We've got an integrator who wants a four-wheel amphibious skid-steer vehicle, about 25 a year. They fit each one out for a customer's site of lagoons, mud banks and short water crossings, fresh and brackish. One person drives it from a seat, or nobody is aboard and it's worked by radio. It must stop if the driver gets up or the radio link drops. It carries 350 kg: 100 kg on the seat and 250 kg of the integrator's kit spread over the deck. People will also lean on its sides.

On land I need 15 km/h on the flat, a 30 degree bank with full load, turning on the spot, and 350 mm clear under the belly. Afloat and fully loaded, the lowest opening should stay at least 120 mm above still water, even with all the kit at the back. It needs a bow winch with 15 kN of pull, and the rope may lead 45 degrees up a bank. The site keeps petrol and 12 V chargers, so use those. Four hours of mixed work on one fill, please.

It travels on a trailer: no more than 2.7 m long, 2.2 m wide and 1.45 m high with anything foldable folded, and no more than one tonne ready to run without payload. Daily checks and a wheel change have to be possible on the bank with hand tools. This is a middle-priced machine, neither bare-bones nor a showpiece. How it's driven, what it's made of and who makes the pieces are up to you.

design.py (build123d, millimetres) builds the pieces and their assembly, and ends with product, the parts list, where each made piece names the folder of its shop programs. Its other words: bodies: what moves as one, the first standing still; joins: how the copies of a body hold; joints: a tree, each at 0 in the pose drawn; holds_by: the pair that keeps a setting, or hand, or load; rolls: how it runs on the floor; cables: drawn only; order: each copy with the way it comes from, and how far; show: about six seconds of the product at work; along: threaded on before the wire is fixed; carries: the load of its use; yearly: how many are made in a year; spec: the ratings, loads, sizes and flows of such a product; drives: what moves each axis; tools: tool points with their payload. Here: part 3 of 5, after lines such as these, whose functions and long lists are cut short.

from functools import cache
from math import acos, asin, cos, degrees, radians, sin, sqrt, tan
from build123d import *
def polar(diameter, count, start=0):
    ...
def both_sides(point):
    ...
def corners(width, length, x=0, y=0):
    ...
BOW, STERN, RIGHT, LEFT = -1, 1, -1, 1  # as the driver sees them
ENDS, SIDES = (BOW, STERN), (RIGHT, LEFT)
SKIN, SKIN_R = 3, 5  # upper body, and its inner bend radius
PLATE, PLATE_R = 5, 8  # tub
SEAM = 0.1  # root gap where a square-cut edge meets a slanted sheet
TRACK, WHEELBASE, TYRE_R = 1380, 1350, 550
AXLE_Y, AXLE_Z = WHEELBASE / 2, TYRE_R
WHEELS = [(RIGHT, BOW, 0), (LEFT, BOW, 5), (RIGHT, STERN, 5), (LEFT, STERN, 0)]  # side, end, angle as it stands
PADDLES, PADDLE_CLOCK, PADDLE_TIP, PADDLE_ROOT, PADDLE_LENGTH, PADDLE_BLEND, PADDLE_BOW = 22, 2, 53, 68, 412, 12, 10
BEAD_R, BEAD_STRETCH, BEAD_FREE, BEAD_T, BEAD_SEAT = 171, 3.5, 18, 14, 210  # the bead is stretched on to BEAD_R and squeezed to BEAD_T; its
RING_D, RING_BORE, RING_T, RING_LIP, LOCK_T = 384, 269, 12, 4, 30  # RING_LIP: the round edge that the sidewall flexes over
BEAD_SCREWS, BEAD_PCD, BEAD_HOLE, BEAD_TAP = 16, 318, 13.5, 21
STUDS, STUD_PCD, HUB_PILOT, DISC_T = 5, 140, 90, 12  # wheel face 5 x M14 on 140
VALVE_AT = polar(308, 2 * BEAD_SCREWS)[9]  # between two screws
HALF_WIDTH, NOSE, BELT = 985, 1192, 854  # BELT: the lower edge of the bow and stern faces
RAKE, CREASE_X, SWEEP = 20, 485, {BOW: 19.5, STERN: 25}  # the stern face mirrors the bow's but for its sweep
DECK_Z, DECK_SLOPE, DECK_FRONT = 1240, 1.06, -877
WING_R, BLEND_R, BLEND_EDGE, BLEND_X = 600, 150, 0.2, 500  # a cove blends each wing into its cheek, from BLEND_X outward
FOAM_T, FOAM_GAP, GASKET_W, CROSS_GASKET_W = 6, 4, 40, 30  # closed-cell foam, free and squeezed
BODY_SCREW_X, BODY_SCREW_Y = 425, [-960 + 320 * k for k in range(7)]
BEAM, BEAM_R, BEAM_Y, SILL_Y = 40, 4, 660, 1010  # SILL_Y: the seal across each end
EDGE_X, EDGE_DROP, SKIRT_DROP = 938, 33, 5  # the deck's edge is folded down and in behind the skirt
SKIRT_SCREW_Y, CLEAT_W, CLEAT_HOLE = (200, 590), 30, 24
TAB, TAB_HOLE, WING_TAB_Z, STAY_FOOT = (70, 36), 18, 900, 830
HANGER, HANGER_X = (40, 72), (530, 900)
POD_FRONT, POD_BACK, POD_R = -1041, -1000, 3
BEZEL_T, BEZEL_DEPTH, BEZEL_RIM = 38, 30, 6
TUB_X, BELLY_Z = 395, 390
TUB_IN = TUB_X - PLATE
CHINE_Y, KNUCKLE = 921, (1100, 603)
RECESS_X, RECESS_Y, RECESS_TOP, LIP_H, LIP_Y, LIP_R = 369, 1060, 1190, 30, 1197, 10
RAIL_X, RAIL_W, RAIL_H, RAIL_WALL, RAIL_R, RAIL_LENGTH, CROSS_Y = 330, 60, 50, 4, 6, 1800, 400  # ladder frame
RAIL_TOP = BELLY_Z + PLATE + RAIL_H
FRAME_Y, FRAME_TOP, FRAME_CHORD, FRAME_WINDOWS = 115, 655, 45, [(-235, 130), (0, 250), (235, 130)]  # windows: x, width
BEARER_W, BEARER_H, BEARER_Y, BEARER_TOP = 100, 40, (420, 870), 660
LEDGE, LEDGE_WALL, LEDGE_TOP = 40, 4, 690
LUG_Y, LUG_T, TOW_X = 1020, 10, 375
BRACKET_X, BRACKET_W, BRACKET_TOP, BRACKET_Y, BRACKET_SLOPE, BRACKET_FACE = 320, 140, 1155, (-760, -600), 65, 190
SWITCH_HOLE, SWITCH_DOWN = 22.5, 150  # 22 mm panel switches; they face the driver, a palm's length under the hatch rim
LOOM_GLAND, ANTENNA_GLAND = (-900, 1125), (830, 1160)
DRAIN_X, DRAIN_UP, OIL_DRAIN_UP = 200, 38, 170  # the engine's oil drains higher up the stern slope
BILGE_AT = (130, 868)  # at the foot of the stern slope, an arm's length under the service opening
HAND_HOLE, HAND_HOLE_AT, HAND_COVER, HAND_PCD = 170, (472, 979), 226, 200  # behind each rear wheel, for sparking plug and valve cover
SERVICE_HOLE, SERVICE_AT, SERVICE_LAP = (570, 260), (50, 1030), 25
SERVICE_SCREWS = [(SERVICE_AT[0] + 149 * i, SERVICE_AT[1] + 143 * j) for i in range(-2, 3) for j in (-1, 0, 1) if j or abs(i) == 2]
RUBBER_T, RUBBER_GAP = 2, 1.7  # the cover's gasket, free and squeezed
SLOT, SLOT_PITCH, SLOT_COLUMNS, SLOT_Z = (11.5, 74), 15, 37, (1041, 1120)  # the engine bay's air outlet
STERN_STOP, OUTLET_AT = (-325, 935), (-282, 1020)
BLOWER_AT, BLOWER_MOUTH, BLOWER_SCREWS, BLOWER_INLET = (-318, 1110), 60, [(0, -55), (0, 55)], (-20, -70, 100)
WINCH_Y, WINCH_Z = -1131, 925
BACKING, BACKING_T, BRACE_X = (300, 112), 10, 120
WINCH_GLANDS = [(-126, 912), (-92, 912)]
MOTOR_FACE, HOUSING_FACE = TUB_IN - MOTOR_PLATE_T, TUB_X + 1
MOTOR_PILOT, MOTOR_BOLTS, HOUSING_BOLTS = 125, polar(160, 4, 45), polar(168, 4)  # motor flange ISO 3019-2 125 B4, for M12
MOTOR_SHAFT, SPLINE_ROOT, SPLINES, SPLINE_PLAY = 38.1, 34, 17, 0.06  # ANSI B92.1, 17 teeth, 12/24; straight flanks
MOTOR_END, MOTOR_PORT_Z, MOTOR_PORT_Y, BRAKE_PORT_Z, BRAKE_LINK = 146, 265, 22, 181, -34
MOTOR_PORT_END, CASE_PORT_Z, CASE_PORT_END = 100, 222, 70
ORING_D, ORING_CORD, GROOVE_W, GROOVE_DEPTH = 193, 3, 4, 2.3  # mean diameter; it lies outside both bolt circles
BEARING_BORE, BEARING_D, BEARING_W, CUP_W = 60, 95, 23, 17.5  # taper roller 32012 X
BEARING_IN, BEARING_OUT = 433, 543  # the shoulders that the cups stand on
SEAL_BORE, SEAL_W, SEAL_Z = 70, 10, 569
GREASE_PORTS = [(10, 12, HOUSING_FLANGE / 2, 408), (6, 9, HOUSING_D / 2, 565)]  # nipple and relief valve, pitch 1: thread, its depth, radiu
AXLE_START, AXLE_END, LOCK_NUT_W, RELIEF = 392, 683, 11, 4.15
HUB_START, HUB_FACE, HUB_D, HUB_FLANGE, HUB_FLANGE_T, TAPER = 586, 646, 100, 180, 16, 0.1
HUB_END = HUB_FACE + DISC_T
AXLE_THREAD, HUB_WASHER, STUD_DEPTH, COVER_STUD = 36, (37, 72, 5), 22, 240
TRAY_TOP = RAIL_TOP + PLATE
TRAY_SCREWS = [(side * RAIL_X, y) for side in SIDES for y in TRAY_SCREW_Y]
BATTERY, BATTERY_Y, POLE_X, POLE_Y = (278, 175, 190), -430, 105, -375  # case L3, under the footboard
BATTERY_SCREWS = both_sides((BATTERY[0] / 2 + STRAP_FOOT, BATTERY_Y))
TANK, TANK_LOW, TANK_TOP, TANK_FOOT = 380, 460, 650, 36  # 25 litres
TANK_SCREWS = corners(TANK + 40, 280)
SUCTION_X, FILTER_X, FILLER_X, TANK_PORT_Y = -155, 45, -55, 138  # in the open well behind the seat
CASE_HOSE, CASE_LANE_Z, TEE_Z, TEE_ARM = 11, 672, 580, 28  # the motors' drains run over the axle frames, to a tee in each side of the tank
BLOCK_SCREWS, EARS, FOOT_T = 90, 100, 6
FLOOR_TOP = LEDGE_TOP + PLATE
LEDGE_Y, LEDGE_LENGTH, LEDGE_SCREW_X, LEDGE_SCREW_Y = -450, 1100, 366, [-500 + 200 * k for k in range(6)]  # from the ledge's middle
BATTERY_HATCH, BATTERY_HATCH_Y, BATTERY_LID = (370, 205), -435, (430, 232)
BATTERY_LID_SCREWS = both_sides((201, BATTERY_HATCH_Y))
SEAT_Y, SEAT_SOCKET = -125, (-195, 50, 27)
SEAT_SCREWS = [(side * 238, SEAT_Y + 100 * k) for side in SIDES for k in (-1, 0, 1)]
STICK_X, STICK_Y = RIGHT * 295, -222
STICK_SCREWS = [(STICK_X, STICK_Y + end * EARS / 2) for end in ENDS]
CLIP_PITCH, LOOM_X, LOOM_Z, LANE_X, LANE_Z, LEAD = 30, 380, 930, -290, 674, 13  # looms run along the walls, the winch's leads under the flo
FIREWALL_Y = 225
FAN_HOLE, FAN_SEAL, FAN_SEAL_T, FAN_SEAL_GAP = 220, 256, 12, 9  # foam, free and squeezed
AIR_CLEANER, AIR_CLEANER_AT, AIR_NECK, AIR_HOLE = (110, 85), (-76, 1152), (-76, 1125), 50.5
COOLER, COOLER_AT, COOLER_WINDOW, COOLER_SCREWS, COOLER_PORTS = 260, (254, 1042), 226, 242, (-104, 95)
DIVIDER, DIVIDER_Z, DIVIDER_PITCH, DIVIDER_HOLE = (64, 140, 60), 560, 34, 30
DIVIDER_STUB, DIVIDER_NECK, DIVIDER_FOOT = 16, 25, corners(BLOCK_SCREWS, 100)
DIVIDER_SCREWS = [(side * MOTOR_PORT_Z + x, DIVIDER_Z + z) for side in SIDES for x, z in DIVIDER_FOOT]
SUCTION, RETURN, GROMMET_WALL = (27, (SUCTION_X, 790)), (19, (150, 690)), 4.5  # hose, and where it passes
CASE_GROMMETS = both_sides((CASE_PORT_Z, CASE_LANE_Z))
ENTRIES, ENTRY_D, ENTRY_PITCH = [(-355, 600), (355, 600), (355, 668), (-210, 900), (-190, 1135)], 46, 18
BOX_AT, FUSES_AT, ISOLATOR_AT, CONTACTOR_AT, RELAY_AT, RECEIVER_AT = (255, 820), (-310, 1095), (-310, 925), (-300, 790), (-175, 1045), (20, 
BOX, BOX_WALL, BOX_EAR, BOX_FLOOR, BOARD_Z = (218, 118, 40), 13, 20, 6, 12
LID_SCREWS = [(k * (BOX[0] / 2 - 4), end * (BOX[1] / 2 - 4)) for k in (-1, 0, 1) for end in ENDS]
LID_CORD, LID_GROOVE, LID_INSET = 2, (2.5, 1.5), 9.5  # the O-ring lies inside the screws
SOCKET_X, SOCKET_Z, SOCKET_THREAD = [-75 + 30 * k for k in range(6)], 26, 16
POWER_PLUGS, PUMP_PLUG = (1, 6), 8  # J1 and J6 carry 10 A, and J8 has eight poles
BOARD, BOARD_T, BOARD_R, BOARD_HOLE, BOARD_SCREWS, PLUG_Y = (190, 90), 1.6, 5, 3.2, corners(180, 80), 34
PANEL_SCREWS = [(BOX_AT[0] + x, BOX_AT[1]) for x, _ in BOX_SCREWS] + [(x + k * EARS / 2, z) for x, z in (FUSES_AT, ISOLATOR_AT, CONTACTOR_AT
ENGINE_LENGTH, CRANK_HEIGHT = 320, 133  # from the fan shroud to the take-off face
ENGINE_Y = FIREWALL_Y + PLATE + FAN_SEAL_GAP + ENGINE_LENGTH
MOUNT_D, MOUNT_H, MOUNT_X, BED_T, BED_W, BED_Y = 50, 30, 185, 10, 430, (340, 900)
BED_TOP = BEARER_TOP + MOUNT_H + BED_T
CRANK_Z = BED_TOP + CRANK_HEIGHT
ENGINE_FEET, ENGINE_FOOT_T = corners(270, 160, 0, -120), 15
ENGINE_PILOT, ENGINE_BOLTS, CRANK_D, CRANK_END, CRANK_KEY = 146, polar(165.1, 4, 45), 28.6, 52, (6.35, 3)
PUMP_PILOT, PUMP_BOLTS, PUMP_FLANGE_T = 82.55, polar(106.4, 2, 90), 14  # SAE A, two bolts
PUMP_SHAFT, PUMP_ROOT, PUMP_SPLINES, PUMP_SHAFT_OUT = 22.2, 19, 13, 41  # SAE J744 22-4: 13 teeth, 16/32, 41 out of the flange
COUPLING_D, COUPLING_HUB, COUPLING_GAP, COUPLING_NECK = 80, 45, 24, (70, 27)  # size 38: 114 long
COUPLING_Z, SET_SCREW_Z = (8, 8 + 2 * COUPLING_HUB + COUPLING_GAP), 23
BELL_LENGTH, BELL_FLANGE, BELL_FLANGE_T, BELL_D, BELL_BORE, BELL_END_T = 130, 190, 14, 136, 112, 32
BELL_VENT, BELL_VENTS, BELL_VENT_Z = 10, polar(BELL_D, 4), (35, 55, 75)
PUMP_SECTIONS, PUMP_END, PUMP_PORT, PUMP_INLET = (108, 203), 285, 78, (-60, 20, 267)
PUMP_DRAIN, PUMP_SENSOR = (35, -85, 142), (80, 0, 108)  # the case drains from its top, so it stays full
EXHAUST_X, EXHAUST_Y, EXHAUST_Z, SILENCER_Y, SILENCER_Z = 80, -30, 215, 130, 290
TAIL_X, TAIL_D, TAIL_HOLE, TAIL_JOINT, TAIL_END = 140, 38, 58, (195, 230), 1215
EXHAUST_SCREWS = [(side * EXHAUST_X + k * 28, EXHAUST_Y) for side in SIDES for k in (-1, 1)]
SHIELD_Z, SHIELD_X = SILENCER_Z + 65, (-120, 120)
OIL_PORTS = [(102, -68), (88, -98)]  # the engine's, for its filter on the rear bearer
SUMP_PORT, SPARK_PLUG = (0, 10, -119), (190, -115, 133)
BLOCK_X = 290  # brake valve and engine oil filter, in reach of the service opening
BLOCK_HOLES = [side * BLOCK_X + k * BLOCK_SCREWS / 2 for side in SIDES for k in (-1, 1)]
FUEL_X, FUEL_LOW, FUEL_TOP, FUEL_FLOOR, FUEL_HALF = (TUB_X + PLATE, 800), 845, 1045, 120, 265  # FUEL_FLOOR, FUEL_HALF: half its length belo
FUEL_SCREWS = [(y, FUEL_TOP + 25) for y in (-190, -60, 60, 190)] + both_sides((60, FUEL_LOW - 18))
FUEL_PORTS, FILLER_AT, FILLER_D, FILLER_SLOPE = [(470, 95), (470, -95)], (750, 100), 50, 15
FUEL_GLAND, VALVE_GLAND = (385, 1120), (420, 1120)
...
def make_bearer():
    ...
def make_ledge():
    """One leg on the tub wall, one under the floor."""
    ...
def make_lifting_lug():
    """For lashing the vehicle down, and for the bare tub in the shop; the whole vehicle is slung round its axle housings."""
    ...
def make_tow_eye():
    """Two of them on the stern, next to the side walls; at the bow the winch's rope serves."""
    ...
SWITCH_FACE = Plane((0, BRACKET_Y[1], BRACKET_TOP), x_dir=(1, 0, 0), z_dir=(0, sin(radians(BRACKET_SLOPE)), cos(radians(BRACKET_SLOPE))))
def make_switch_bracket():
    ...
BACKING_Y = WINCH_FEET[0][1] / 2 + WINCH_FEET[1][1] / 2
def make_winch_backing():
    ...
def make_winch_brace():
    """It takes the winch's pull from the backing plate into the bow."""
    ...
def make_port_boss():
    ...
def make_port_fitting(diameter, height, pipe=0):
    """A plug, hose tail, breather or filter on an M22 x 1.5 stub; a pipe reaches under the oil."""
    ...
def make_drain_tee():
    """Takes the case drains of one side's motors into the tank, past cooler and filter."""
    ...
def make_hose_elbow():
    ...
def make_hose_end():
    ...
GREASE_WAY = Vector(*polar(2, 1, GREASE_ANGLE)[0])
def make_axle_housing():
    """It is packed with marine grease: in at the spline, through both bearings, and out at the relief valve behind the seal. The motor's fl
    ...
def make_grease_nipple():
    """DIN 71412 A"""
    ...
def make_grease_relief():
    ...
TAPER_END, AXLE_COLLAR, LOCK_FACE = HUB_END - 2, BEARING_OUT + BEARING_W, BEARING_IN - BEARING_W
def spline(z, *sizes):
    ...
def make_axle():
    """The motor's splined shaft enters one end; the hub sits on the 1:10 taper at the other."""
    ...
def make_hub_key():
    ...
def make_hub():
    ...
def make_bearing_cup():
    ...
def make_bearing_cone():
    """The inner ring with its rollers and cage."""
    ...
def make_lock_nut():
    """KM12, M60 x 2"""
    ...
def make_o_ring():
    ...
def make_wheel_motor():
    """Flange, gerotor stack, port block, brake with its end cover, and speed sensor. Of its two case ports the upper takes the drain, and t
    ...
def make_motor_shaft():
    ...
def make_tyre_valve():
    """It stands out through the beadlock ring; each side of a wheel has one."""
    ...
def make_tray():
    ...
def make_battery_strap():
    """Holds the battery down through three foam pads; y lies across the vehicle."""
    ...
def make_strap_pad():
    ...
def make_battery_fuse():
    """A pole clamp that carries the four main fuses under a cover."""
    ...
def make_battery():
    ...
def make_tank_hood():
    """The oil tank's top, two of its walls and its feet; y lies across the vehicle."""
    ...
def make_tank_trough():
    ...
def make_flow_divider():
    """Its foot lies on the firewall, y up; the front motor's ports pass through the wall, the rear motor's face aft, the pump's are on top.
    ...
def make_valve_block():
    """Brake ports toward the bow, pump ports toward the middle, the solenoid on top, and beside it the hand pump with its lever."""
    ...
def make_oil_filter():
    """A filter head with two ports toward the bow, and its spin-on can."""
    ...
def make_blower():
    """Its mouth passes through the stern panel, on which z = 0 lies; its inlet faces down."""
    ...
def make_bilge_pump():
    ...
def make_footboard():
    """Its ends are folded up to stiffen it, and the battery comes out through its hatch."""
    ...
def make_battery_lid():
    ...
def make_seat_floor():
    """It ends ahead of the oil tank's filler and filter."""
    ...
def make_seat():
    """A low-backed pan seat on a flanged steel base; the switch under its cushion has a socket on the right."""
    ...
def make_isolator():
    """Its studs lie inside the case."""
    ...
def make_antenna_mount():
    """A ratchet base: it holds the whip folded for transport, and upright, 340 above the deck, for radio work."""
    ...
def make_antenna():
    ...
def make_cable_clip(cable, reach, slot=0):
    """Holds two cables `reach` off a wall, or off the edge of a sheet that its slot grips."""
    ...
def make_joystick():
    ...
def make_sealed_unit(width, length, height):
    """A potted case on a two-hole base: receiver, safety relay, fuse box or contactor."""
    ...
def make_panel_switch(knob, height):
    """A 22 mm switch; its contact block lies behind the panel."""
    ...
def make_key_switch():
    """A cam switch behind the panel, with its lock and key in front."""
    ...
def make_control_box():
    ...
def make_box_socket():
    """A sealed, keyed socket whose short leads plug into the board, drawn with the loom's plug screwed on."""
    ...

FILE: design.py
def box_outline():
    with BuildSketch() as outline:
        RectangleRounded(BOX[0] + 2 * BOX_EAR, BOX[1], 5)
    return outline.sketch


def lid_line(grow=0):
    """The line that the lid's O-ring follows."""
    with BuildSketch() as line:
        RectangleRounded(BOX[0] + 2 * (grow - LID_INSET), BOX[1] + 2 * (grow - LID_INSET), 9 + grow)
    return line.sketch


def box_pockets():
    """The room for the board, and the shallower one under it."""
    for inset, radius in ((BOX_WALL, 5.5), (BOX_WALL + 6, 20)):
        with BuildSketch() as pocket:
            RectangleRounded(BOX[0] - 2 * inset, BOX[1] - 2 * inset, radius)
        yield pocket.sketch


def make_box_lid():
    with BuildPart() as lid:
        with BuildSketch():
            RectangleRounded(BOX[0] + 4, BOX[1] + 4, 4)
        extrude(amount=SKIN)
        holes(Plane.XY.offset(SKIN), LID_SCREWS, 4.5, SKIN)
    return lid.part


def make_lid_seal():
    path = lid_line().wire()
    with BuildPart() as seal:
        sweep(Face(Wire.make_circle(LID_CORD / 2, Plane(path @ 0, z_dir=path % 0))), path)
    return seal.part


def make_controller_board():
    with BuildPart() as board:
        with BuildSketch():
            RectangleRounded(*BOARD, BOARD_R)
        extrude(amount=BOARD_T)
        holes(Plane.XY.offset(BOARD_T), BOARD_SCREWS, BOARD_HOLE, BOARD_T)
    return board.part


# ---------------------------------------------------------------- power unit but for the air cleaner


def make_engine():
    """A V-twin; the origin is the middle of the take-off face, and the flywheel and its fan lie toward the bow."""
    elbow = Vector(AIR_NECK[0], -150, AIR_NECK[1] - CRANK_Z)
    with BuildPart() as engine:
        with BuildSketch(across(0)):
            RectangleRounded(230, 236, 40)
        extrude(amount=ENGINE_LENGTH - 80)
        with Locations((0, -120, -CRANK_HEIGHT)):
            Box(300, 200, ENGINE_FOOT_T, align=UP)
            Box(150, 200, 30, align=UP)
        for side in SIDES:
            with Locations(Pos(0, -115, 0) * Rot(0, side * 45, 0)):
                Box(105, 125, 255, align=UP)
                with Locations(*[(0, 0, 150 + 18 * k) for k in range(6)]):
                    Box(128, 148, 7, align=UP)
                with Locations((0, 0, 255)):
                    Box(90, 110, 36, align=UP)
            with Locations((side * EXHAUST_X, EXHAUST_Y - 5, EXHAUST_Z)):
                Box(80, 50, 110, align=DOWN)
            rod((side * SPARK_PLUG[0], *SPARK_PLUG[1:]), (side, 0, 0), 22, 70)  # plug and cap, facing the hand hole
        rod(SUMP_PORT, (0, -1, 0), 16, 35)
        rod((0, -ENGINE_LENGTH, 0), (0, 1, 0), FAN_SEAL, 80)  # fan shroud
        rod((0, -ENGINE_LENGTH, 0), (0, -1, 0), 190, 8)  # its finger guard
        rod((-140, -65, -35), (0, -1, 0), 70, 110)  # starter
        with Locations((0, -100, 110)):
            Box(90, 90, 100, align=UP)  # carburettor and throttle actuator
        riser = Vector(-20, -110, 180) - elbow
        rod(elbow, riser.normalized(), 42, riser.length)
        rod(elbow + Vector(0, 25, 0), (0, -1, 0), 52, 85)  # intake
        rod((-98, -10, 70), Vector(0, 5, 1).normalized(), 14, 420)  # dipstick and filling tube, to the service opening
        for x, z in OIL_PORTS:
            rod((x, 0, z), (0, 1, 0), 16, 15)
        rod((0, 0, 0), (0, 1, 0), ENGINE_PILOT - 0.05, 4)
        rod((0, 4, 0), (0, -1, 0), CRANK_D + 0.06, 204, Mode.SUBTRACT)
        holes(across(-22), ENGINE_BOLTS, 10, 22)
        holes(Plane.XY.offset(ENGINE_FOOT_T - CRANK_HEIGHT), ENGINE_FEET, 11, ENGINE_FOOT_T)
        holes(Plane.XY.offset(EXHAUST_Z), EXHAUST_SCREWS, 8, 18)
    return engine.part


def make_air_cleaner():
    """The canister that stands behind the seat; z = 0 is the firewall, which its neck passes."""
    diameter, length = AIR_CLEANER
    with BuildPart() as cleaner:
        with Locations((AIR_CLEANER_AT[0] - AIR_NECK[0], AIR_CLEANER_AT[1] - AIR_NECK[1], 30)):
            Cylinder(diameter / 2, length, align=UP)
        fillet(cleaner.edges().sort_by(Axis.Z)[-1], 6)
        turned([(0, -45), (22, -45), (22, -20), (25, -20), (25, 0), (32, 0), (32, 4), (26, 4), (26, 30), (0, 30)])
    return cleaner.part


def make_crankshaft():
    with BuildPart() as shaft:
        rod((0, 0, -199.9), (0, 0, 1), CRANK_D, 199.9 + CRANK_END)
        with Locations((0, 0, COUPLING_Z[0] + 2)):
            Box(CRANK_D / 2 + CRANK_KEY[1], CRANK_KEY[0], CRANK_END - COUPLING_Z[0] - 4, align=(Align.MIN, Align.CENTER, Align.MIN))
    return shaft.part


def make_pump_shaft():
    start, shoulder = BELL_LENGTH - PUMP_SHAFT_OUT, COUPLING_Z[1] + 1
    with BuildPart() as shaft:
        extrude(spline(start, PUMP_SHAFT, PUMP_ROOT, PUMP_SPLINES, SPLINE_PLAY), shoulder - start)
        rod((0, 0, shoulder), (0, 0, 1), PUMP_SHAFT, BELL_LENGTH + 99.9 - shoulder)
        rod((0, 0, BELL_LENGTH + 20), (0, 0, 1), 30, 10)
    return shaft.part


def make_coupling():
    """A jaw coupling; a set screw holds it on the crankshaft's key, and the pump's spline slides in."""
    (start, end), (neck, length) = COUPLING_Z, COUPLING_NECK
    with BuildPart() as coupling:
        for diameter, inset in ((neck, 0), (COUPLING_D, length)):
            rod((0, 0, start + inset), (0, 0, 1), diameter, end - start - 2 * inset)
        rod((0, 0, start), (0, 0, 1), CRANK_D, COUPLING_HUB, Mode.SUBTRACT)
        with Locations((0, 0, start)):
            Box(CRANK_D / 2 + CRANK_KEY[1] + 0.3, CRANK_KEY[0] + 0.02, COUPLING_HUB, align=(Align.MIN, Align.CENTER, Align.MIN), mode=Mode.SUBTRACT)
        extrude(spline(end - COUPLING_HUB, PUMP_SHAFT, PUMP_ROOT, PUMP_SPLINES), COUPLING_HUB, mode=Mode.SUBTRACT)
        rod((0, 0, SET_SCREW_Z), (1, 0, 0), 8, neck / 2, Mode.SUBTRACT)
    return coupling.part


def bell_outline():
    step = BELL_LENGTH - BELL_END_T
    outside = [(BELL_FLANGE / 2, 0), (BELL_FLANGE / 2, BELL_FLANGE_T), (BELL_D / 2 + 3, BELL_FLANGE_T), (BELL_D / 2, BELL_FLANGE_T + 3), (BELL_D / 2, BELL_LENGTH - 1), (BELL_D / 2 - 1, BELL_LENGTH)]
    inside = [(PUMP_PILOT / 2, BELL_LENGTH), (PUMP_PILOT / 2, step), (BELL_BORE / 2, step), (BELL_BORE / 2, 5), (ENGINE_PILOT / 2, 5), (ENGINE_PILOT / 2, 0.5), (ENGINE_PILOT / 2 + 0.5, 0)]
    return outside, inside


BELL_TAP = 19


def make_bell_housing():
    with BuildPart() as bell:
        turned(sum(bell_outline(), []))
        holes(Plane.XY.offset(BELL_FLANGE_T), ENGINE_BOLTS, 11, BELL_FLANGE_T)
        for x, y in PUMP_BOLTS:
            tapped((x, y, BELL_LENGTH), (0, 0, -1), 10, BELL_TAP)
        for x, y in BELL_VENTS:  # they cool the coupling
            for z in BELL_VENT_Z:
                rod((0, 0, z), Vector(x, y, 0).normalized(), BELL_VENT, BELL_D, Mode.SUBTRACT)
    return bell.part


def make_pump():
    """Two swashplate pumps in line, each with a servo, two solenoids and a screw that opens its loop for towing, and the charge pump; z = 0 is its flange, and -y is up."""
    with BuildPart() as pump:
        with BuildSketch():
            SlotOverall(132, 36, rotation=90)
            Circle(48)
            with Locations(*PUMP_BOLTS):
                Circle(5.5, mode=Mode.SUBTRACT)
        extrude(amount=PUMP_FLANGE_T)
        Cylinder(PUMP_PILOT / 2 - 0.025, 6, align=DOWN)
        Cylinder(34, PUMP_END, align=UP)
        rod((0, 0, PUMP_END), (0, 0, -1), 90, 36)
        rod(PUMP_INLET, (1, 0, 0), 30, 40)
        rod(PUMP_DRAIN, (0, 1, 0), 22, 30)
        rod(PUMP_SENSOR, (-1, 0, 0), 17, 30)
        for side, z in zip(SIDES, PUMP_SECTIONS):
            with Locations((0, 0, z)):
                Box(110, 120, 92)
            with Locations((0, -72, z)):
                Box(60, 24, 44)
            rod((-65, -76, z), (1, 0, 0), 30, 130)
            rod((side * 42, -60, z + 34), (0, -1, 0), 16, 18)
            for k in (-1, 1):
                rod((side * PUMP_PORT, 0, z + k * MOTOR_PORT_Y), (-side, 0, 0), 27, 25)
        rod((0, 0, -6), (0, 0, 1), PUMP_SHAFT + 0.06, 106, Mode.SUBTRACT)
        rod((0, 0, 19.9), (0, 0, 1), 30.2, 10.2, Mode.SUBTRACT)
    return pump.part


def make_engine_bed():
    with BuildPart() as bed:
        with BuildSketch():
            with Locations((0, sum(BED_Y) / 2 - ENGINE_Y)):
                RectangleRounded(BED_W, BED_Y[1] - BED_Y[0], 20)
            with Locations((0, -120), (0, 210)):
                RectangleRounded(150, 130, 30, mode=Mode.SUBTRACT)
        extrude(amount=-BED_T)
        holes(Plane.XY, ENGINE_FEET + [(side * MOUNT_X, y - ENGINE_Y) for side in SIDES for y in BEARER_Y], 11, BED_T)
    return bed.part


def make_engine_mount():
    """A rubber bobbin: a stud below, a thread above."""
    with BuildPart() as mount:
        turned([(0, -20), (5, -20), (5, 0), (MOUNT_D / 2, 0), (MOUNT_D / 2, MOUNT_H), (5, MOUNT_H), (5, MOUNT_H - 13), (0, MOUNT_H - 13)])
    return mount.part

def make_silencer():
    with BuildPart() as silencer:
        rod((-190, SILENCER_Y, SILENCER_Z), (1, 0, 0), 110, 380)
        fillet(silencer.edges().filter_by(GeomType.CIRCLE), 12)
        for side in SIDES:
            with BuildSketch(Plane.XY.offset(EXHAUST_Z)):
                with Locations((side * EXHAUST_X, EXHAUST_Y)):
                    SlotOverall(78, 36)
            extrude(amount=8)
            rod((side * EXHAUST_X, EXHAUST_Y, EXHAUST_Z + 8), (0, 0, 1), 32, SILENCER_Z - EXHAUST_Z + 10)
            rod((side * EXHAUST_X, EXHAUST_Y, SILENCER_Z), (0, 1, 0), 30, SILENCER_Y - EXHAUST_Y)
        rod((TAIL_X, SILENCER_Y, SILENCER_Z), (0, 1, 0), TAIL_D, TAIL_JOINT[1] - SILENCER_Y)
        rod((TAIL_X, SILENCER_Y, SILENCER_Z), (0, 1, 0), TAIL_D - 3, TAIL_JOINT[1], Mode.SUBTRACT)
        for x in SHIELD_X:
            rod((x, SILENCER_Y, SHIELD_Z), (0, 0, -1), 16, 20)
        holes(Plane.XY.offset(SHIELD_Z), [(x, SILENCER_Y) for x in SHIELD_X], 6, 12)
        holes(Plane.XY.offset(EXHAUST_Z + 8), EXHAUST_SCREWS, 9, 8)
    return silencer.part


def make_tail_pipe():
    """Its socket is clamped on the silencer; it ends in the open, aft of the stern, and the bay's air blows out round it."""
    r, socket, end = TAIL_D / 2, TAIL_JOINT[1] - TAIL_JOINT[0], TAIL_END - ENGINE_Y - TAIL_JOINT[0]
    with BuildPart() as pipe:
        turned([(r, 0), (r + 1.5, 0), (r + 1.5, 5), (r + 4, 5), (r + 4, 25), (r + 1.5, 25), (r + 1.5, socket + 2), (r, socket + 6), (r, end), (r - 1.5, end), (r - 1.5, socket), (r, socket)])
    return pipe.part


def make_heat_shield():
    with BuildPart() as shield:
        flanges(strip_panels([(-75, -35), (-40, 0), (40, 0), (75, -35)], -195, 195), 1, 2)
        holes(Plane.XY.offset(1), [(side * (SHIELD_X[1] - SHIELD_X[0]) / 2, 0) for side in SIDES], 7, 1)
    return shield.part


def make_service_cover():
    """The bay's hot air leaves by its slots, which lie above the waves; nothing is fixed to it. x and y are the vehicle's x and z."""
    pipe = Vector(TAIL_X, CRANK_Z + SILENCER_Z)
    slots = [Vector(SERVICE_AT[0] + SLOT_PITCH * (k - SLOT_COLUMNS // 2), z) for k in range(SLOT_COLUMNS) for z in SLOT_Z]
    with BuildPart() as cover:
        with BuildSketch():
            add(service_outline(SERVICE_LAP))
            with Locations(*[slot for slot in slots if (slot - pipe).length > 42]):
                SlotOverall(SLOT[1], SLOT[0], rotation=90, mode=Mode.SUBTRACT)
        extrude(amount=-SKIN)
        for points, diameter in ((SERVICE_SCREWS, 7), ([pipe], TAIL_HOLE)):
            holes(Plane.XY, points, diameter, SKIN)
    return cover.part


def make_cover_gasket():
    with BuildPart() as gasket:
        extrude(service_outline(SERVICE_LAP), -RUBBER_T)
        extrude(service_outline(), -RUBBER_T, mode=Mode.SUBTRACT)
        holes(Plane.XY, SERVICE_SCREWS, 7, RUBBER_T)
    return gasket.part


def make_oil_cooler():
    """Its fan draws the cockpit's air through the core; z = 0 is the firewall, y is up, and its ports face down."""
    with BuildPart() as cooler:
        Box(COOLER, COOLER, 70, align=UP)
        Cylinder(118, 105, align=UP)
        for x in COOLER_PORTS:
            rod((-x, -COOLER / 2, 58), (0, -1, 0), 22, 25)
        holes(Plane.XY.offset(16), corners(COOLER_SCREWS, COOLER_SCREWS), 6, 16)
    return cooler.part


def make_skin_fitting():
    with BuildPart() as fitting:
        turned([(7, -35), (9.5, -35), (9.5, -16), (11, -16), (11, 0), (18, 0), (16, 4), (7, 4)])
    return fitting.part


# ---------------------------------------------------------------- petrol tank, all


def make_fuel_tank():
    """The floor and the two ends, which lean out over the tyres."""
    lean = Vector(FUEL_HALF - FUEL_FLOOR, FUEL_TOP - FUEL_LOW).normalized()
    top = FUEL_TOP - SKIN - SKIN * lean.X - SEAM
    walls = strip_panels([(-FUEL_HALF, top), (-FUEL_FLOOR, FUEL_LOW), (FUEL_FLOOR, FUEL_LOW), (FUEL_HALF, top)], FUEL_X[0], FUEL_X[1] - SKIN)
    for k in (0, 2):
        normal, wall = walls[k].normal_at(), walls[k].fillet_2d(SKIN_R + SKIN, [walls[k].vertices().group_by(Axis.Z)[-1].sort_by(Axis.X)[-1]])
        walls[k] = wall if wall.normal_at().dot(normal) > 0 else -wall
    with BuildPart() as tank:
        flanges(walls, SKIN, SKIN_R)
    return tank.part


def make_fuel_tank_top():
    """The top and the outer wall."""
    (inner, outer), half, fold = FUEL_X, FUEL_HALF + 2, FUEL_TOP - SKIN - SKIN_R - 2
    top = panel([(x, y, FUEL_TOP) for x, y in ((inner, -half), (outer, -half), (outer, half), (inner, half))], (0, 0, -1))
    edge = [(half, FUEL_TOP), (half, fold), (FUEL_FLOOR + 2, FUEL_LOW - 2)]
    with BuildPart() as hood:
        flanges([top, panel([(outer, y, z) for y, z in edge + [(-y, z) for y, z in edge[::-1]]], (-1, 0, 0))], SKIN, SKIN_R)
        for points, diameter in ((FUEL_PORTS, BOSS_SPIGOT + 0.3), ([FILLER_AT], FILLER_D + 0.3)):
            holes(Plane.XY.offset(FUEL_TOP), points, diameter, SKIN)
    return hood.part


def make_fuel_tank_back():
    """The inner wall; its margins are screwed to the tub. x and y are the vehicle's y and z."""
    half = [(FUEL_FLOOR - 15, FUEL_LOW - 35), (FUEL_HALF + 10, FUEL_TOP - 5), (FUEL_HALF + 10, FUEL_TOP + 45)]
    with BuildPart() as back:
        with BuildSketch() as outline:
            Polygon(*half, *[(-y, z) for y, z in half[::-1]], align=None)
            fillet(outline.vertices(), 15)
        extrude(amount=PLATE)
        holes(Plane.XY.offset(PLATE), FUEL_SCREWS, 7, PLATE)
    return back.part


def make_fuel_filler():
    """A welded neck that leans out to the window in the skirt, with its cap."""
    way = Vector(cos(radians(FILLER_SLOPE)), 0, sin(radians(FILLER_SLOPE)))
    knee = Vector(0, 0, 30)
    with BuildPart() as filler:
        with BuildLine() as path:
            FilletPolyline((0, 0, -SKIN), knee, knee + way * 195, radius=35)
        with BuildSketch(Plane.XY.offset(-SKIN)):
            Circle(FILLER_D / 2)
            Circle(FILLER_D / 2 - SKIN, mode=Mode.SUBTRACT)
        sweep(path=path.wire())
        turned([(FILLER_D / 2 - 1, 0), (FILLER_D / 2 + 6, 0), (FILLER_D / 2 + 6, SKIN), (FILLER_D / 2 - 1, SKIN)])
        rod(knee + way * 190, way, 62, 20)
    return filler.part


GUARD_R = WING_R - SKIN  # toward the tyre
GUARD_START = degrees(asin((SCRAPER_TOP - AXLE_Z) / GUARD_R))


def make_guard_arch(end):
    """Rolled about the axle, from the well's floor up to the wing, so that stones never leave the gap over the paddles; welded to the tub."""
    with BuildPart() as arch:
        for x, last in ((TUB_X, GUARD_NOTCH), (CREASE_X, GUARD_END)):
            foot = [(px, -end * r * cos(radians(GUARD_START)), r * sin(radians(GUARD_START))) for px, r in ((x, GUARD_R), (GUARD_X, GUARD_R), (GUARD_X, GUARD_R + GUARD_T), (x, GUARD_R + GUARD_T))]
            revolve(Face(Wire.make_polygon(foot)), Axis((0, 0, 0), (-end, 0, 0)), last - GUARD_START)
    return arch.part


def make_guard_floor():
    """Its edges scrape both tyres, and stop what would wedge in the arches."""
    with BuildPart() as floor:
        Box(GUARD_X - TUB_X, 2 * SCRAPER_Y, SCRAPER_T, align=(Align.MIN, Align.CENTER, Align.MAX))
        fillet(floor.edges().filter_by(Axis.Z).group_by(Axis.X)[-1], 10)
    return floor.part


def make_guard_wall():
    """Ties the arches together outside the tank; the well drains, and is hosed out, through its notch. x and y are the vehicle's y and z."""
    top = [*GUARD_WALL_TOP, (AXLE_Y - 20, GUARD_WALL_TOP[-1][1]), (AXLE_Y - 20, SCRAPER_TOP)]
    with BuildPart() as wall:
        with BuildSketch():
            Polygon(*top[::-1], *[(-y, z) for y, z in top], align=None)
            with Locations(*both_sides((AXLE_Y, AXLE_Z))):
                Circle(GUARD_R + GUARD_T, mode=Mode.SUBTRACT)
            with Locations((0, SCRAPER_TOP)):
                RectangleRounded(GUARD_DRAIN[0], 2 * GUARD_DRAIN[1], 12, mode=Mode.SUBTRACT)
        extrude(amount=PLATE)
    return wall.part


def make_counterweight():
    """Flat bar, sawn to length; it levels the vehicle against the petrol tank and its guard."""
    with BuildPart() as weight:
        Box(*WEIGHT, align=UP)
    return weight.part


def make_counterweight_plate():
    """Screwed to the tub's right side, on which z = 0 lies; y is up."""
    width, height, thickness = WEIGHT_PLATE
    with BuildPart() as plate:
        with BuildSketch():
            with Locations((0, WEIGHT_PLATE_Z)):
                RectangleRounded(width, height, 15)
        extrude(amount=thickness)
        holes(Plane.XY.offset(thickness), WEIGHT_SCREWS, 7, thickness)
    return plate.part


# ---------------------------------------------------------------- where everything stands

X, Y, Z = Vector(1, 0, 0), Vector(0, 1, 0), Vector(0, 0, 1)
HERE, FLIP = Location(), Rot(180, 0, 0)
FIXED = [frame((0, end * AXLE_Y, AXLE_Z), X * side, Y * -end) for side, end, _ in WHEELS]  # the motor's ports face amidships
SPUN = [frame((0, end * AXLE_Y, AXLE_Z), X * side, (0, -cos(radians(angle)), sin(radians(angle)))) for side, end, angle in WHEELS]
RIMS = [place * Pos(0, 0, TRACK / 2) for place in SPUN]
BEADS = [place * turn for place in RIMS for turn in (HERE, FLIP)]
BEARINGS = [place * seat for place in FIXED for seat in (Pos(0, 0, BEARING_IN) * FLIP, Pos(0, 0, BEARING_OUT))]
WINCH = Pos(0, WINCH_Y, WINCH_Z)
ENGINE = Pos(0, ENGINE_Y, CRANK_Z)
CRANK = ENGINE * frame((0, 0, 0), Y, X)
PUMP = CRANK * Pos(0, 0, BELL_LENGTH)
PANEL, BAY = across(FIREWALL_Y), Plane((0, FIREWALL_Y + PLATE, 0), x_dir=-X, z_dir=Y)  # the firewall's two faces
CONTROLS = PANEL.location * Pos(*BOX_AT) * Rot(0, 0, 180)
SOCKETS = dict(enumerate([CONTROLS * frame((x, end * BOX[1] / 2, SOCKET_Z), Y * end, Z) for end in ENDS for x in SOCKET_X], 1))  # J1 to J12
COOLER_FACE, AIR_INTAKE = BAY.location * Pos(-COOLER_AT[0], COOLER_AT[1]), PANEL.location * Pos(*AIR_NECK)
BLOWER = across(RECESS_Y - PLATE).location * Pos(*BLOWER_AT)
BEZEL_FLOOR = across(POD_FRONT + BEZEL_DEPTH).location
TANK_PORTS = [Pos(x, TANK_PORT_Y, TANK_TOP) for x in (SUCTION_X, FILTER_X, FILLER_X)]
FUEL_OUTLET, FUEL_VENT = (Pos(x, y, FUEL_TOP) for x, y in FUEL_PORTS)
DRAINS = [DRAIN.location * Pos(side * DRAIN_X, 0) for side in SIDES]
OIL_DRAIN = DRAIN.location * Pos(*OIL_DRAIN_AT)
TEES = [frame((side * TANK / 2, 0, TEE_Z), X * side, Y) for side in SIDES]
BILGE = Pos(*BILGE_AT, BELLY_Z + PLATE) * Rot(0, 0, 90)
HAND_HOLES = [frame((side * TUB_X, *HAND_HOLE_AT), X * side, Y) for side in SIDES]
WEIGHT_BED = frame((RIGHT * TUB_X, 0, 0), X * RIGHT, Y * RIGHT)
NIPPLES, RELIEF_VALVES = ([place * frame(GREASE_WAY * radius + Z * z, GREASE_WAY, Z) for place in FIXED] for *_, radius, z in GREASE_PORTS)
WORK_PORTS = [(side, AXLE_Z + k * MOTOR_PORT_Y) for side in SIDES for k in (-1, 1)]
ELBOWS = [frame((side * MOTOR_PORT_Z, y, z), way, X * -side) for y, way in ((FIREWALL_Y + PLATE + DIVIDER[2] + DIVIDER_STUB, Y), (AXLE_Y - MOTOR_PORT_END, -Y)) for side, z in WORK_PORTS]
HOSE_ENDS = [frame((side * MOTOR_PORT_Z, y, z), way, X) for y, way in ((FIREWALL_Y + PLATE - DIVIDER_NECK, -Y), (MOTOR_PORT_END - AXLE_Y, Y)) for side, z in WORK_PORTS]
TRANSOM = Vector(0, *KEEL_LINE[0]) - Vector(0, *KNUCKLE)
MOUNTS = [(side * MOUNT_X, y) for y in BEARER_Y for side in SIDES]
BRAKE_VALVE, OIL_FILTER = (Pos(side * BLOCK_X, BEARER_Y[1], BEARER_TOP) for side in (RIGHT, LEFT))
KEY_SWITCH, CAB_STOP = (Pos(side * BRACKET_X, 0) * SWITCH_FACE.location * Pos(0, SWITCH_DOWN) for side in (RIGHT, LEFT))
REAR_STOP, OUTLET = (frame((x, RECESS_Y, z), Y) for x, z in (STERN_STOP, OUTLET_AT))
PANEL_NUTS = [KEY_SWITCH] + [place * Pos(0, 0, -t) * FLIP for place, t in ((CAB_STOP, SKIN), (REAR_STOP, PLATE), (OUTLET, PLATE), (ANTENNA.location, SKIN))]
CLIPS = [(side, y, LOOM_Z + CLIP_PITCH * row) for side, row in ((RIGHT, 0.5), (LEFT, 0.5), (RIGHT, -1.5)) for y in (-430, -260, -10)]
BODY_SCREWS = [(side * BODY_SCREW_X, y) for side in SIDES for y in BODY_SCREW_Y]
HANGERS = [(side * x, end * (BEAM_Y + (BEAM + SKIN) / 2)) for side, end, _ in WHEELS for x in HANGER_X]
# Each cleat's corner, with z down and x inboard: four a side under the deck's edge, and three under tabs
EDGE_JOINTS = {side: [Plane(DECK.from_local_coords((side * x, y, -EDGE_DROP)), X * -side, -DECK.z_dir) for x, y in EDGE_CLEATS] for side in SIDES}
TAB_JOINTS = {side: [Plane((side * x, y, z), X * -side, -Z) for x, y, z in (*[(SKIRT_IN, end * WING_TAB_Y, WING_TAB_Z) for end in ENDS], (SUNK_IN, 0, STAY_FOOT - PLATE))] for side in SIDES}
NAMES = {LEFT: "Left", RIGHT: "Right"}


def clinched(host, plane, points, clamped, thickness):
    """M6 screws that hold a sheet `clamped` thick on the plane, and their clinch nuts behind the host."""
    return [(host, plane.z_dir, plane.location * Pos(x, y, clamped), plane.location * Pos(x, y, -thickness) * FLIP) for x, y in points]


CLINCHED = {
    "battery": clinched("Tray-1", Plane.XY.offset(TRAY_TOP), BATTERY_SCREWS, SKIN, PLATE),
    "tank": clinched("Tray-1", Plane.XY.offset(TRAY_TOP), TANK_SCREWS, SKIN, PLATE),
    "dividers": clinched("Firewall-1", BAY, DIVIDER_SCREWS, FOOT_T, PLATE),
    "panel": clinched("Firewall-1", PANEL, PANEL_SCREWS, FOOT_T, PLATE),
    "floor": sum((clinched(f"Ledge-{k + 1}", Plane.XY.offset(LEDGE_TOP), [(side * LEDGE_SCREW_X, LEDGE_Y + y) for y in LEDGE_SCREW_Y], PLATE, LEDGE_WALL) for k, side in enumerate(SIDES)), []),
    "lid": clinched("Footboard-1", Plane.XY.offset(FLOOR_TOP), BATTERY_LID_SCREWS, PLATE, PLATE),
    "stick": clinched("Seat floor-1", Plane.XY.offset(FLOOR_TOP), STICK_SCREWS, FOOT_T, PLATE),
    "seat": clinched("Seat floor-1", Plane.XY.offset(FLOOR_TOP), SEAT_SCREWS, FOOT_T, PLATE),
    "blocks": clinched("Bearer-2", Plane.XY.offset(BEARER_TOP), [(x, BEARER_Y[1]) for x in BLOCK_HOLES], FOOT_T, PLATE),
    "fuel": clinched("Left tub side-1", Plane.YZ.offset(TUB_X), FUEL_SCREWS, PLATE, PLATE),  # set in sealant
    "weight": clinched("Right tub side-1", Plane(WEIGHT_BED), WEIGHT_SCREWS, WEIGHT_PLATE[2], PLATE),  # set in sealant too
    "cover": clinched("Stern panel-1", Plane((0, RECESS_Y, 0), x_dir=-X, z_dir=Y), [(-x, z) for x, z in SERVICE_SCREWS], SKIN + RUBBER_GAP, PLATE),
    **{NAMES[side]: clinched(f"{NAMES[side]} tub side-1", Plane(place), polar(HAND_PCD, 6), SKIN + RUBBER_GAP, PLATE) for side, place in zip(SIDES, HAND_HOLES)},
    "edge": [clinched(f"{NAMES[side]} deck half-1", joint, [(CLEAT_HOLE, 0)], LEDGE_WALL, SKIN)[0] for side in SIDES for joint in EDGE_JOINTS[side]],
    "tabs": [clinched(f"Skirt tab-{k + 1}", joint, [(CLEAT_HOLE, 0)], LEDGE_WALL, PLATE)[0] for k, joint in enumerate(TAB_JOINTS[RIGHT] + TAB_JOINTS[LEFT])],
}
FIXINGS = [(use, *fixing) for use, some in CLINCHED.items() for fixing in some]


def pads():
    """Under the battery strap's top and inside both its legs, facing the case."""
    width, _, height = BATTERY
    return [frame((0, BATTERY_Y, TRAY_TOP + height + FOAM_GAP), -Z, Y), *[frame((side * (width / 2 + FOAM_GAP), BATTERY_Y, TRAY_TOP + height / 2), X * -side, Y) for side in SIDES]]


def copies(shape, places):
    return [place * shape for place in places]


def spots(z, points, places=(HERE,), turn=HERE):
    return [place * Pos(x, y, z) * turn for place in places for x, y in points]


if __name__ == "__main__":
    assembly = Compound(children=[
        HERE * make_tub_bottom(),  # Tub bottom-1
        HERE * make_tub_side(LEFT),  # Left tub side-1
        HERE * make_tub_side(RIGHT),  # Right tub side-1
        HERE * make_end_panel(BOW),  # Bow panel-1
        HERE * make_end_panel(STERN),  # Stern panel-1
        FLANGE.location * Pos(0, (PLATE - RECESS_Y) / cos(radians(DECK_SLOPE))) * make_bow_sill(),  # Bow sill-1
        HERE * make_firewall(),  # Firewall-1
        *copies(make_recess_cheek(), [frame((side * (RECESS_X + PLATE / 2), end * RECESS_Y, BELT), X * end, Y * end) for end in ENDS for side in SIDES]),  # Recess cheek
        *copies(make_rail(), [Pos(side * RAIL_X, 0, RAIL_TOP - RAIL_H / 2) for side in SIDES]),  # Rail
        *copies(make_rail_plug(), [frame((side * RAIL_X, end * RAIL_LENGTH / 2, RAIL_TOP - RAIL_H / 2), Y * end, X) for end in ENDS for side in SIDES]),  # Rail plug
        *copies(make_cross_member(), [Pos(0, end * CROSS_Y - RAIL_H / 2, RAIL_TOP) for end in ENDS]),  # Cross member
        *copies(make_motor_plate(), spots(MOTOR_FACE, [(0, 0)], FIXED)),  # Motor plate
        *copies(make_axle_frame(), [across(end * AXLE_Y + k * FRAME_Y).location * Pos(0, (RAIL_TOP + FRAME_TOP) / 2) for end in ENDS for k in (-1, 1)]),  # Axle frame
        *copies(make_bearer(), [Pos(0, y, BEARER_TOP) for y in BEARER_Y]),  # Bearer
        *copies(make_ledge(), [frame((side * TUB_IN, LEDGE_Y, LEDGE_TOP - LEDGE_WALL), Z, X * -side) for side in SIDES]),  # Ledge
        *copies(make_lifting_lug(), [frame((side * TUB_X, end * LUG_Y, 1050), Y, X * side) for side in SIDES for end in ENDS]),  # Lifting lug
        *copies(make_tow_eye(), [frame(Vector(side * TOW_X, *KNUCKLE) + TRANSOM / 2, X, TRANSOM.cross(X)) for side in SIDES]),  # Tow eye
        *copies(make_switch_bracket(), [Pos(side * BRACKET_X, 0) for side in SIDES]),  # Switch bracket
        Pos(0, BACKING_Y, BELT - PLATE - BACKING_T) * make_winch_backing(),  # Winch backing-1
        *copies(make_winch_brace(), [Pos(side * BRACE_X, 0) for side in SIDES]),  # Winch brace
        *copies(make_port_boss(), [*DRAINS, *TANK_PORTS, FUEL_OUTLET, FUEL_VENT, *TEES, OIL_DRAIN]),  # Port boss
        *copies(make_port_fitting(0, 0), spots(BOSS_H, [(0, 0)], DRAINS)),  # Drain plug
        OIL_DRAIN * Pos(0, 0, BOSS_H) * make_port_fitting(22, 12, 40),  # Oil drain-1
        *copies(make_side_gasket(), HAND_HOLES),  # Side gasket
        *copies(make_side_cover(), spots(RUBBER_GAP, [(0, 0)], HAND_HOLES)),  # Side cover
        *copies(make_axle_housing(), FIXED),  # Axle housing
        *copies(make_grease_nipple(), NIPPLES),  # Grease nipple
        *copies(make_grease_relief(), RELIEF_VALVES),  # Grease relief valve
        *copies(make_o_ring(), spots(HOUSING_FACE + GROOVE_DEPTH / 2, [(0, 0)], FIXED)),  # Housing O-ring
        *copies(make_bearing_cup(), BEARINGS),  # Bearing cup
        *copies(make_bearing_cone(), BEARINGS),  # Bearing cone
        *copies(make_washer(SEAL_BORE, BEARING_D, SEAL_W), spots(SEAL_Z, [(0, 0)], FIXED)),  # Shaft seal
        *copies(make_axle(), SPUN),  # Axle
        *copies(make_lock_nut(), spots(LOCK_FACE - LOCK_NUT_W, [(0, 0)], SPUN)),  # Lock nut
        *copies(make_hub_key(), SPUN),  # Hub key
        *copies(make_hub(), SPUN),  # Hub
        *copies(make_washer(*HUB_WASHER), spots(HUB_END, [(0, 0)], SPUN)),  # Hub washer
        *copies(make_nut(AXLE_THREAD, 55, 18), spots(HUB_END + HUB_WASHER[2], [(0, 0)], SPUN)),  # Hub nut
        *copies(make_cap_screw(14, 45), spots(HUB_FACE - HUB_FLANGE_T, polar(STUD_PCD, STUDS), SPUN, FLIP)),  # Wheel stud
        *copies(make_threaded_rod(12, COVER_STUD), spots(AXLE_END - STUD_DEPTH + 3 + COVER_STUD, [(0, 0)], SPUN)),  # Cover stud
        *copies(make_cap_screw(12, 40), spots(MOTOR_FACE, HOUSING_BOLTS, FIXED, FLIP)),  # Housing screw
        *copies(make_wheel_motor(), FIXED),  # Wheel motor
        *copies(make_motor_shaft(), SPUN),  # Motor shaft
        *copies(make_cap_screw(12, 60), spots(MOTOR_FACE - 18, MOTOR_BOLTS, FIXED, FLIP)),  # Motor screw
        *copies(make_barrel(), spots(HUB_END, [(0, 0)], SPUN)),  # Barrel
        *copies(make_inner_barrel(), spots(-FLANGE_BACK, [(0, 0)], RIMS)),  # Inner barrel
        *copies(make_wheel_disc(), spots(HUB_FACE, [(0, 0)], SPUN)),  # Wheel disc
        *copies(make_lock_flange(), spots(BEAD_SEAT, [(0, 0)], BEADS)),  # Lock flange
        *copies(make_tyre_valve(), spots(BEAD_SEAT, [VALVE_AT], BEADS)),  # Tyre valve
        *copies(make_tyre(), [place * Rot(0, 0, -side * PADDLE_CLOCK) for place, (side, *_) in zip(RIMS, WHEELS)]),  # Tyre
        *copies(make_beadlock_ring(), spots(BEAD_SEAT, [(0, 0)], BEADS)),  # Beadlock ring
        *copies(make_cap_screw(12, 30), spots(BEAD_SEAT + RING_T, polar(BEAD_PCD, BEAD_SCREWS), BEADS)),  # Beadlock screw
        *copies(make_washer(15, 28, 2.5), spots(HUB_END, polar(STUD_PCD, STUDS), SPUN)),  # Wheel washer
        *copies(make_nut(14, 21, 12.8), spots(HUB_END + 2.5, polar(STUD_PCD, STUDS), SPUN)),  # Wheel nut
        *copies(make_wheel_cover(), spots(BEAD_SEAT, [(0, 0)], RIMS)),  # Wheel cover
        BILGE * make_bilge_pump(),  # Bilge pump-1
        Pos(0, 0, RAIL_TOP) * make_tray(),  # Tray-1
        *copies(make_rivet_nut(), spots(RAIL_TOP, TRAY_SCREWS) + spots(FOAM_GAP, BODY_SCREWS, [FLANGE.location], FLIP)),  # Rivet nut
        *copies(make_cap_screw(6, 20), spots(TRAY_TOP, TRAY_SCREWS)),  # Tray screw
        Pos(0, BATTERY_Y, TRAY_TOP) * make_battery(),  # Battery-1
        Pos(-POLE_X, POLE_Y, TRAY_TOP + BATTERY[2] + 3) * make_battery_fuse(),  # Battery fuse-1
        *copies(make_strap_pad(), pads()),  # Strap pad
        Pos(0, BATTERY_Y, TRAY_TOP) * Rot(0, 0, 90) * make_battery_strap(),  # Battery strap-1
        Pos(0, 0, TRAY_TOP) * Rot(0, 0, 90) * make_tank_hood(),  # Tank hood-1
        Pos(0, 0, TANK_LOW) * make_tank_trough(),  # Tank trough-1
        TANK_PORTS[0] * Pos(0, 0, BOSS_H) * make_port_fitting(26, 28, 165),  # Suction pipe-1
        TANK_PORTS[1] * Pos(0, 0, BOSS_H) * make_port_fitting(70, 75, 120),  # Return filter-1
        TANK_PORTS[2] * Pos(0, 0, BOSS_H) * make_port_fitting(44, 26, 100),  # Filler breather-1
        *copies(make_drain_tee(), spots(BOSS_H, [(0, 0)], TEES)),  # Drain tee
        *copies(make_flow_divider(), [BAY.location * Pos(-side * MOTOR_PORT_Z, DIVIDER_Z) for side in SIDES]),  # Flow divider

        *copies(make_hose_elbow(), ELBOWS),  # Hose elbow
        *copies(make_hose_end(), HOSE_ENDS),  # Hose end
        BRAKE_VALVE * make_valve_block(),  # Brake valve-1
        OIL_FILTER * make_oil_filter(),  # Engine oil filter-1
        HERE * make_footboard(),  # Footboard-1
        Pos(0, BATTERY_HATCH_Y, FLOOR_TOP) * make_battery_lid(),  # Battery lid-1
        HERE * make_seat_floor(),  # Seat floor-1
        Pos(0, SEAT_Y, FLOOR_TOP) * make_seat(),  # Seat-1
        Pos(STICK_X, STICK_Y, FLOOR_TOP) * Rot(0, 0, 90) * make_joystick(),  # Joystick-1
        PANEL.location * Pos(*RECEIVER_AT) * make_sealed_unit(76, 80, 45),  # Radio receiver-1
        PANEL.location * Pos(*RELAY_AT) * make_sealed_unit(76, 80, 60),  # Safety relay-1
        PANEL.location * Pos(*FUSES_AT) * make_sealed_unit(80, 120, 65),  # Fuse box-1
        PANEL.location * Pos(*CONTACTOR_AT) * make_sealed_unit(76, 80, 50),  # Winch contactor-1
        CONTROLS * make_control_box(),  # Control box-1
        CONTROLS * Pos(0, 0, BOARD_Z) * make_controller_board(),  # Controller board-1
        *copies(make_cap_screw(3, 6), spots(BOARD_Z + BOARD_T, BOARD_SCREWS, [CONTROLS])),  # Board screw
        CONTROLS * Pos(0, 0, BOX[2] - LID_GROOVE[1] / 2) * make_lid_seal(),  # Lid seal-1
        CONTROLS * Pos(0, 0, BOX[2]) * make_box_lid(),  # Box lid-1
        *copies(make_cap_screw(4, 10), spots(BOX[2] + SKIN, LID_SCREWS, [CONTROLS])),  # Lid screw
        *copies(make_box_socket(), [place for k, place in SOCKETS.items() if k not in (*POWER_PLUGS, PUMP_PLUG)]),  # Box socket
        *copies(make_box_socket(), [SOCKETS[k] for k in POWER_PLUGS]),  # Power socket
        SOCKETS[PUMP_PLUG] * make_box_socket(),  # Pump socket-1
        *copies(make_gland(12, 15, 22), [frame((side * TUB_X, *LOOM_GLAND), X * side) for side in SIDES]),  # Lamp gland
        *copies(make_gland(20, 24, 28), [frame((x, PLATE - RECESS_Y, z), Y) for x, z in WINCH_GLANDS]),  # Winch gland
        frame((TUB_X, *FUEL_GLAND), X) * make_gland(16, 19, 25),  # Fuel gland-1
        frame((TUB_X, *VALVE_GLAND), X) * make_gland(12, 15, 22),  # Valve gland-1
        frame((RIGHT * TUB_X, *ANTENNA_GLAND), X * RIGHT) * make_gland(12, 15, 22),  # Antenna gland-1
        *copies(make_grommet(ENTRY_D, LEAD, corners(ENTRY_PITCH, ENTRY_PITCH)), spots(0, ENTRIES, [PANEL.location])),  # Cable entry
        PANEL.location * Pos(*SUCTION[1]) * make_grommet(SUCTION[0] + 2 * GROMMET_WALL, SUCTION[0]),  # Suction grommet-1
        PANEL.location * Pos(*RETURN[1]) * make_grommet(RETURN[0] + 2 * GROMMET_WALL, RETURN[0]),  # Return grommet-1
        *copies(make_grommet(CASE_HOSE + 2 * GROMMET_WALL, CASE_HOSE), spots(0, CASE_GROMMETS, [PANEL.location])),  # Drain grommet
        KEY_SWITCH * make_key_switch(),  # Key switch-1
        *copies(make_panel_switch(40, 30), [CAB_STOP, REAR_STOP]),  # Stop button
        PANEL.location * Pos(*ISOLATOR_AT) * make_isolator(),  # Battery isolator-1
        AIR_INTAKE * make_air_cleaner(),  # Air cleaner-1
        AIR_INTAKE * Pos(0, 0, -PLATE) * FLIP * make_nut(50, 60, 8),  # Air cleaner nut-1
        *copies(make_cable_clip(6, TUB_IN - LOOM_X), [frame((side * TUB_IN, y, z), Y * -side, Z) for side, y, z in CLIPS]),  # Wall clip
        *copies(make_cable_clip(LEAD, LANE_Z - FRAME_TOP, PLATE), [across(k * FRAME_Y - AXLE_Y).location * Pos(LANE_X, FRAME_TOP) for k in (-1, 1)]),  # Edge clip
        ANTENNA.location * make_antenna_mount(),  # Antenna mount-1
        ANTENNA.location * make_antenna(),  # Antenna-1
        BLOWER * make_blower(),  # Bilge blower-1
        *copies(make_cap_screw(6, 16), spots(-PLATE, BLOWER_SCREWS, [BLOWER], FLIP)),  # Blower screw
        OUTLET * make_skin_fitting(),  # Bilge outlet-1
        *copies(make_nut(22, 27, 6), PANEL_NUTS),  # Panel nut
        *copies(make_engine_mount(), spots(BEARER_TOP, MOUNTS)),  # Engine mount
        *copies(make_nyloc(10, 16, 8.4), spots(BEARER_TOP - PLATE, MOUNTS, turn=FLIP)),  # Mount nut
        *copies(make_cap_screw(10, 20), spots(BED_TOP, MOUNTS)),  # Mount screw
        BAY.location * Pos(0, CRANK_Z) * make_fan_seal(),  # Fan seal-1
        Pos(0, ENGINE_Y, BED_TOP) * make_engine_bed(),  # Engine bed-1
        ENGINE * make_engine(),  # Engine-1
        CRANK * make_crankshaft(),  # Crankshaft-1
        *copies(make_hex_bolt(10, 40, 16, 6.4), spots(ENGINE_FOOT_T - CRANK_HEIGHT, ENGINE_FEET, [ENGINE])),  # Engine bolt
        *copies(make_nyloc(10, 16, 8.4), spots(-CRANK_HEIGHT - BED_T, ENGINE_FEET, [ENGINE], FLIP)),  # Engine nut
        CRANK * make_coupling(),  # Coupling-1
        CRANK * frame((CRANK_D / 2 + CRANK_KEY[1] + 16, 0, SET_SCREW_Z), X) * make_threaded_rod(8, 16),  # Set screw-1
        CRANK * make_bell_housing(),  # Bell housing-1
        *copies(make_cap_screw(10, 30), spots(BELL_FLANGE_T, ENGINE_BOLTS, [CRANK])),  # Bell screw
        PUMP * make_pump(),  # Tandem pump-1
        CRANK * make_pump_shaft(),  # Pump shaft-1
        *copies(make_hex_bolt(10, 30, 16, 6.4), spots(PUMP_FLANGE_T, PUMP_BOLTS, [PUMP])),  # Pump bolt
        ENGINE * make_silencer(),  # Silencer-1
        *copies(make_cap_screw(8, 20), spots(EXHAUST_Z + 8, EXHAUST_SCREWS, [ENGINE])),  # Exhaust screw
        CRANK * Pos(TAIL_X, -SILENCER_Z, TAIL_JOINT[0]) * make_tail_pipe(),  # Tail pipe-1
        ENGINE * Pos(sum(SHIELD_X) / 2, SILENCER_Y, SHIELD_Z) * make_heat_shield(),  # Heat shield-1
        *copies(make_cap_screw(6, 10), spots(SHIELD_Z + 1, [(x, SILENCER_Y) for x in SHIELD_X], [ENGINE])),  # Shield screw
        HERE * make_fuel_tank(),  # Fuel tank-1
        HERE * make_fuel_tank_top(),  # Fuel tank top-1
        Plane.YZ.offset(TUB_X).location * make_fuel_tank_back(),  # Fuel tank back-1
        Pos(*FILLER_AT, FUEL_TOP) * make_fuel_filler(),  # Fuel filler-1
        FUEL_OUTLET * Pos(0, 0, BOSS_H) * make_port_fitting(38, 55, 185),  # Fuel valve-1
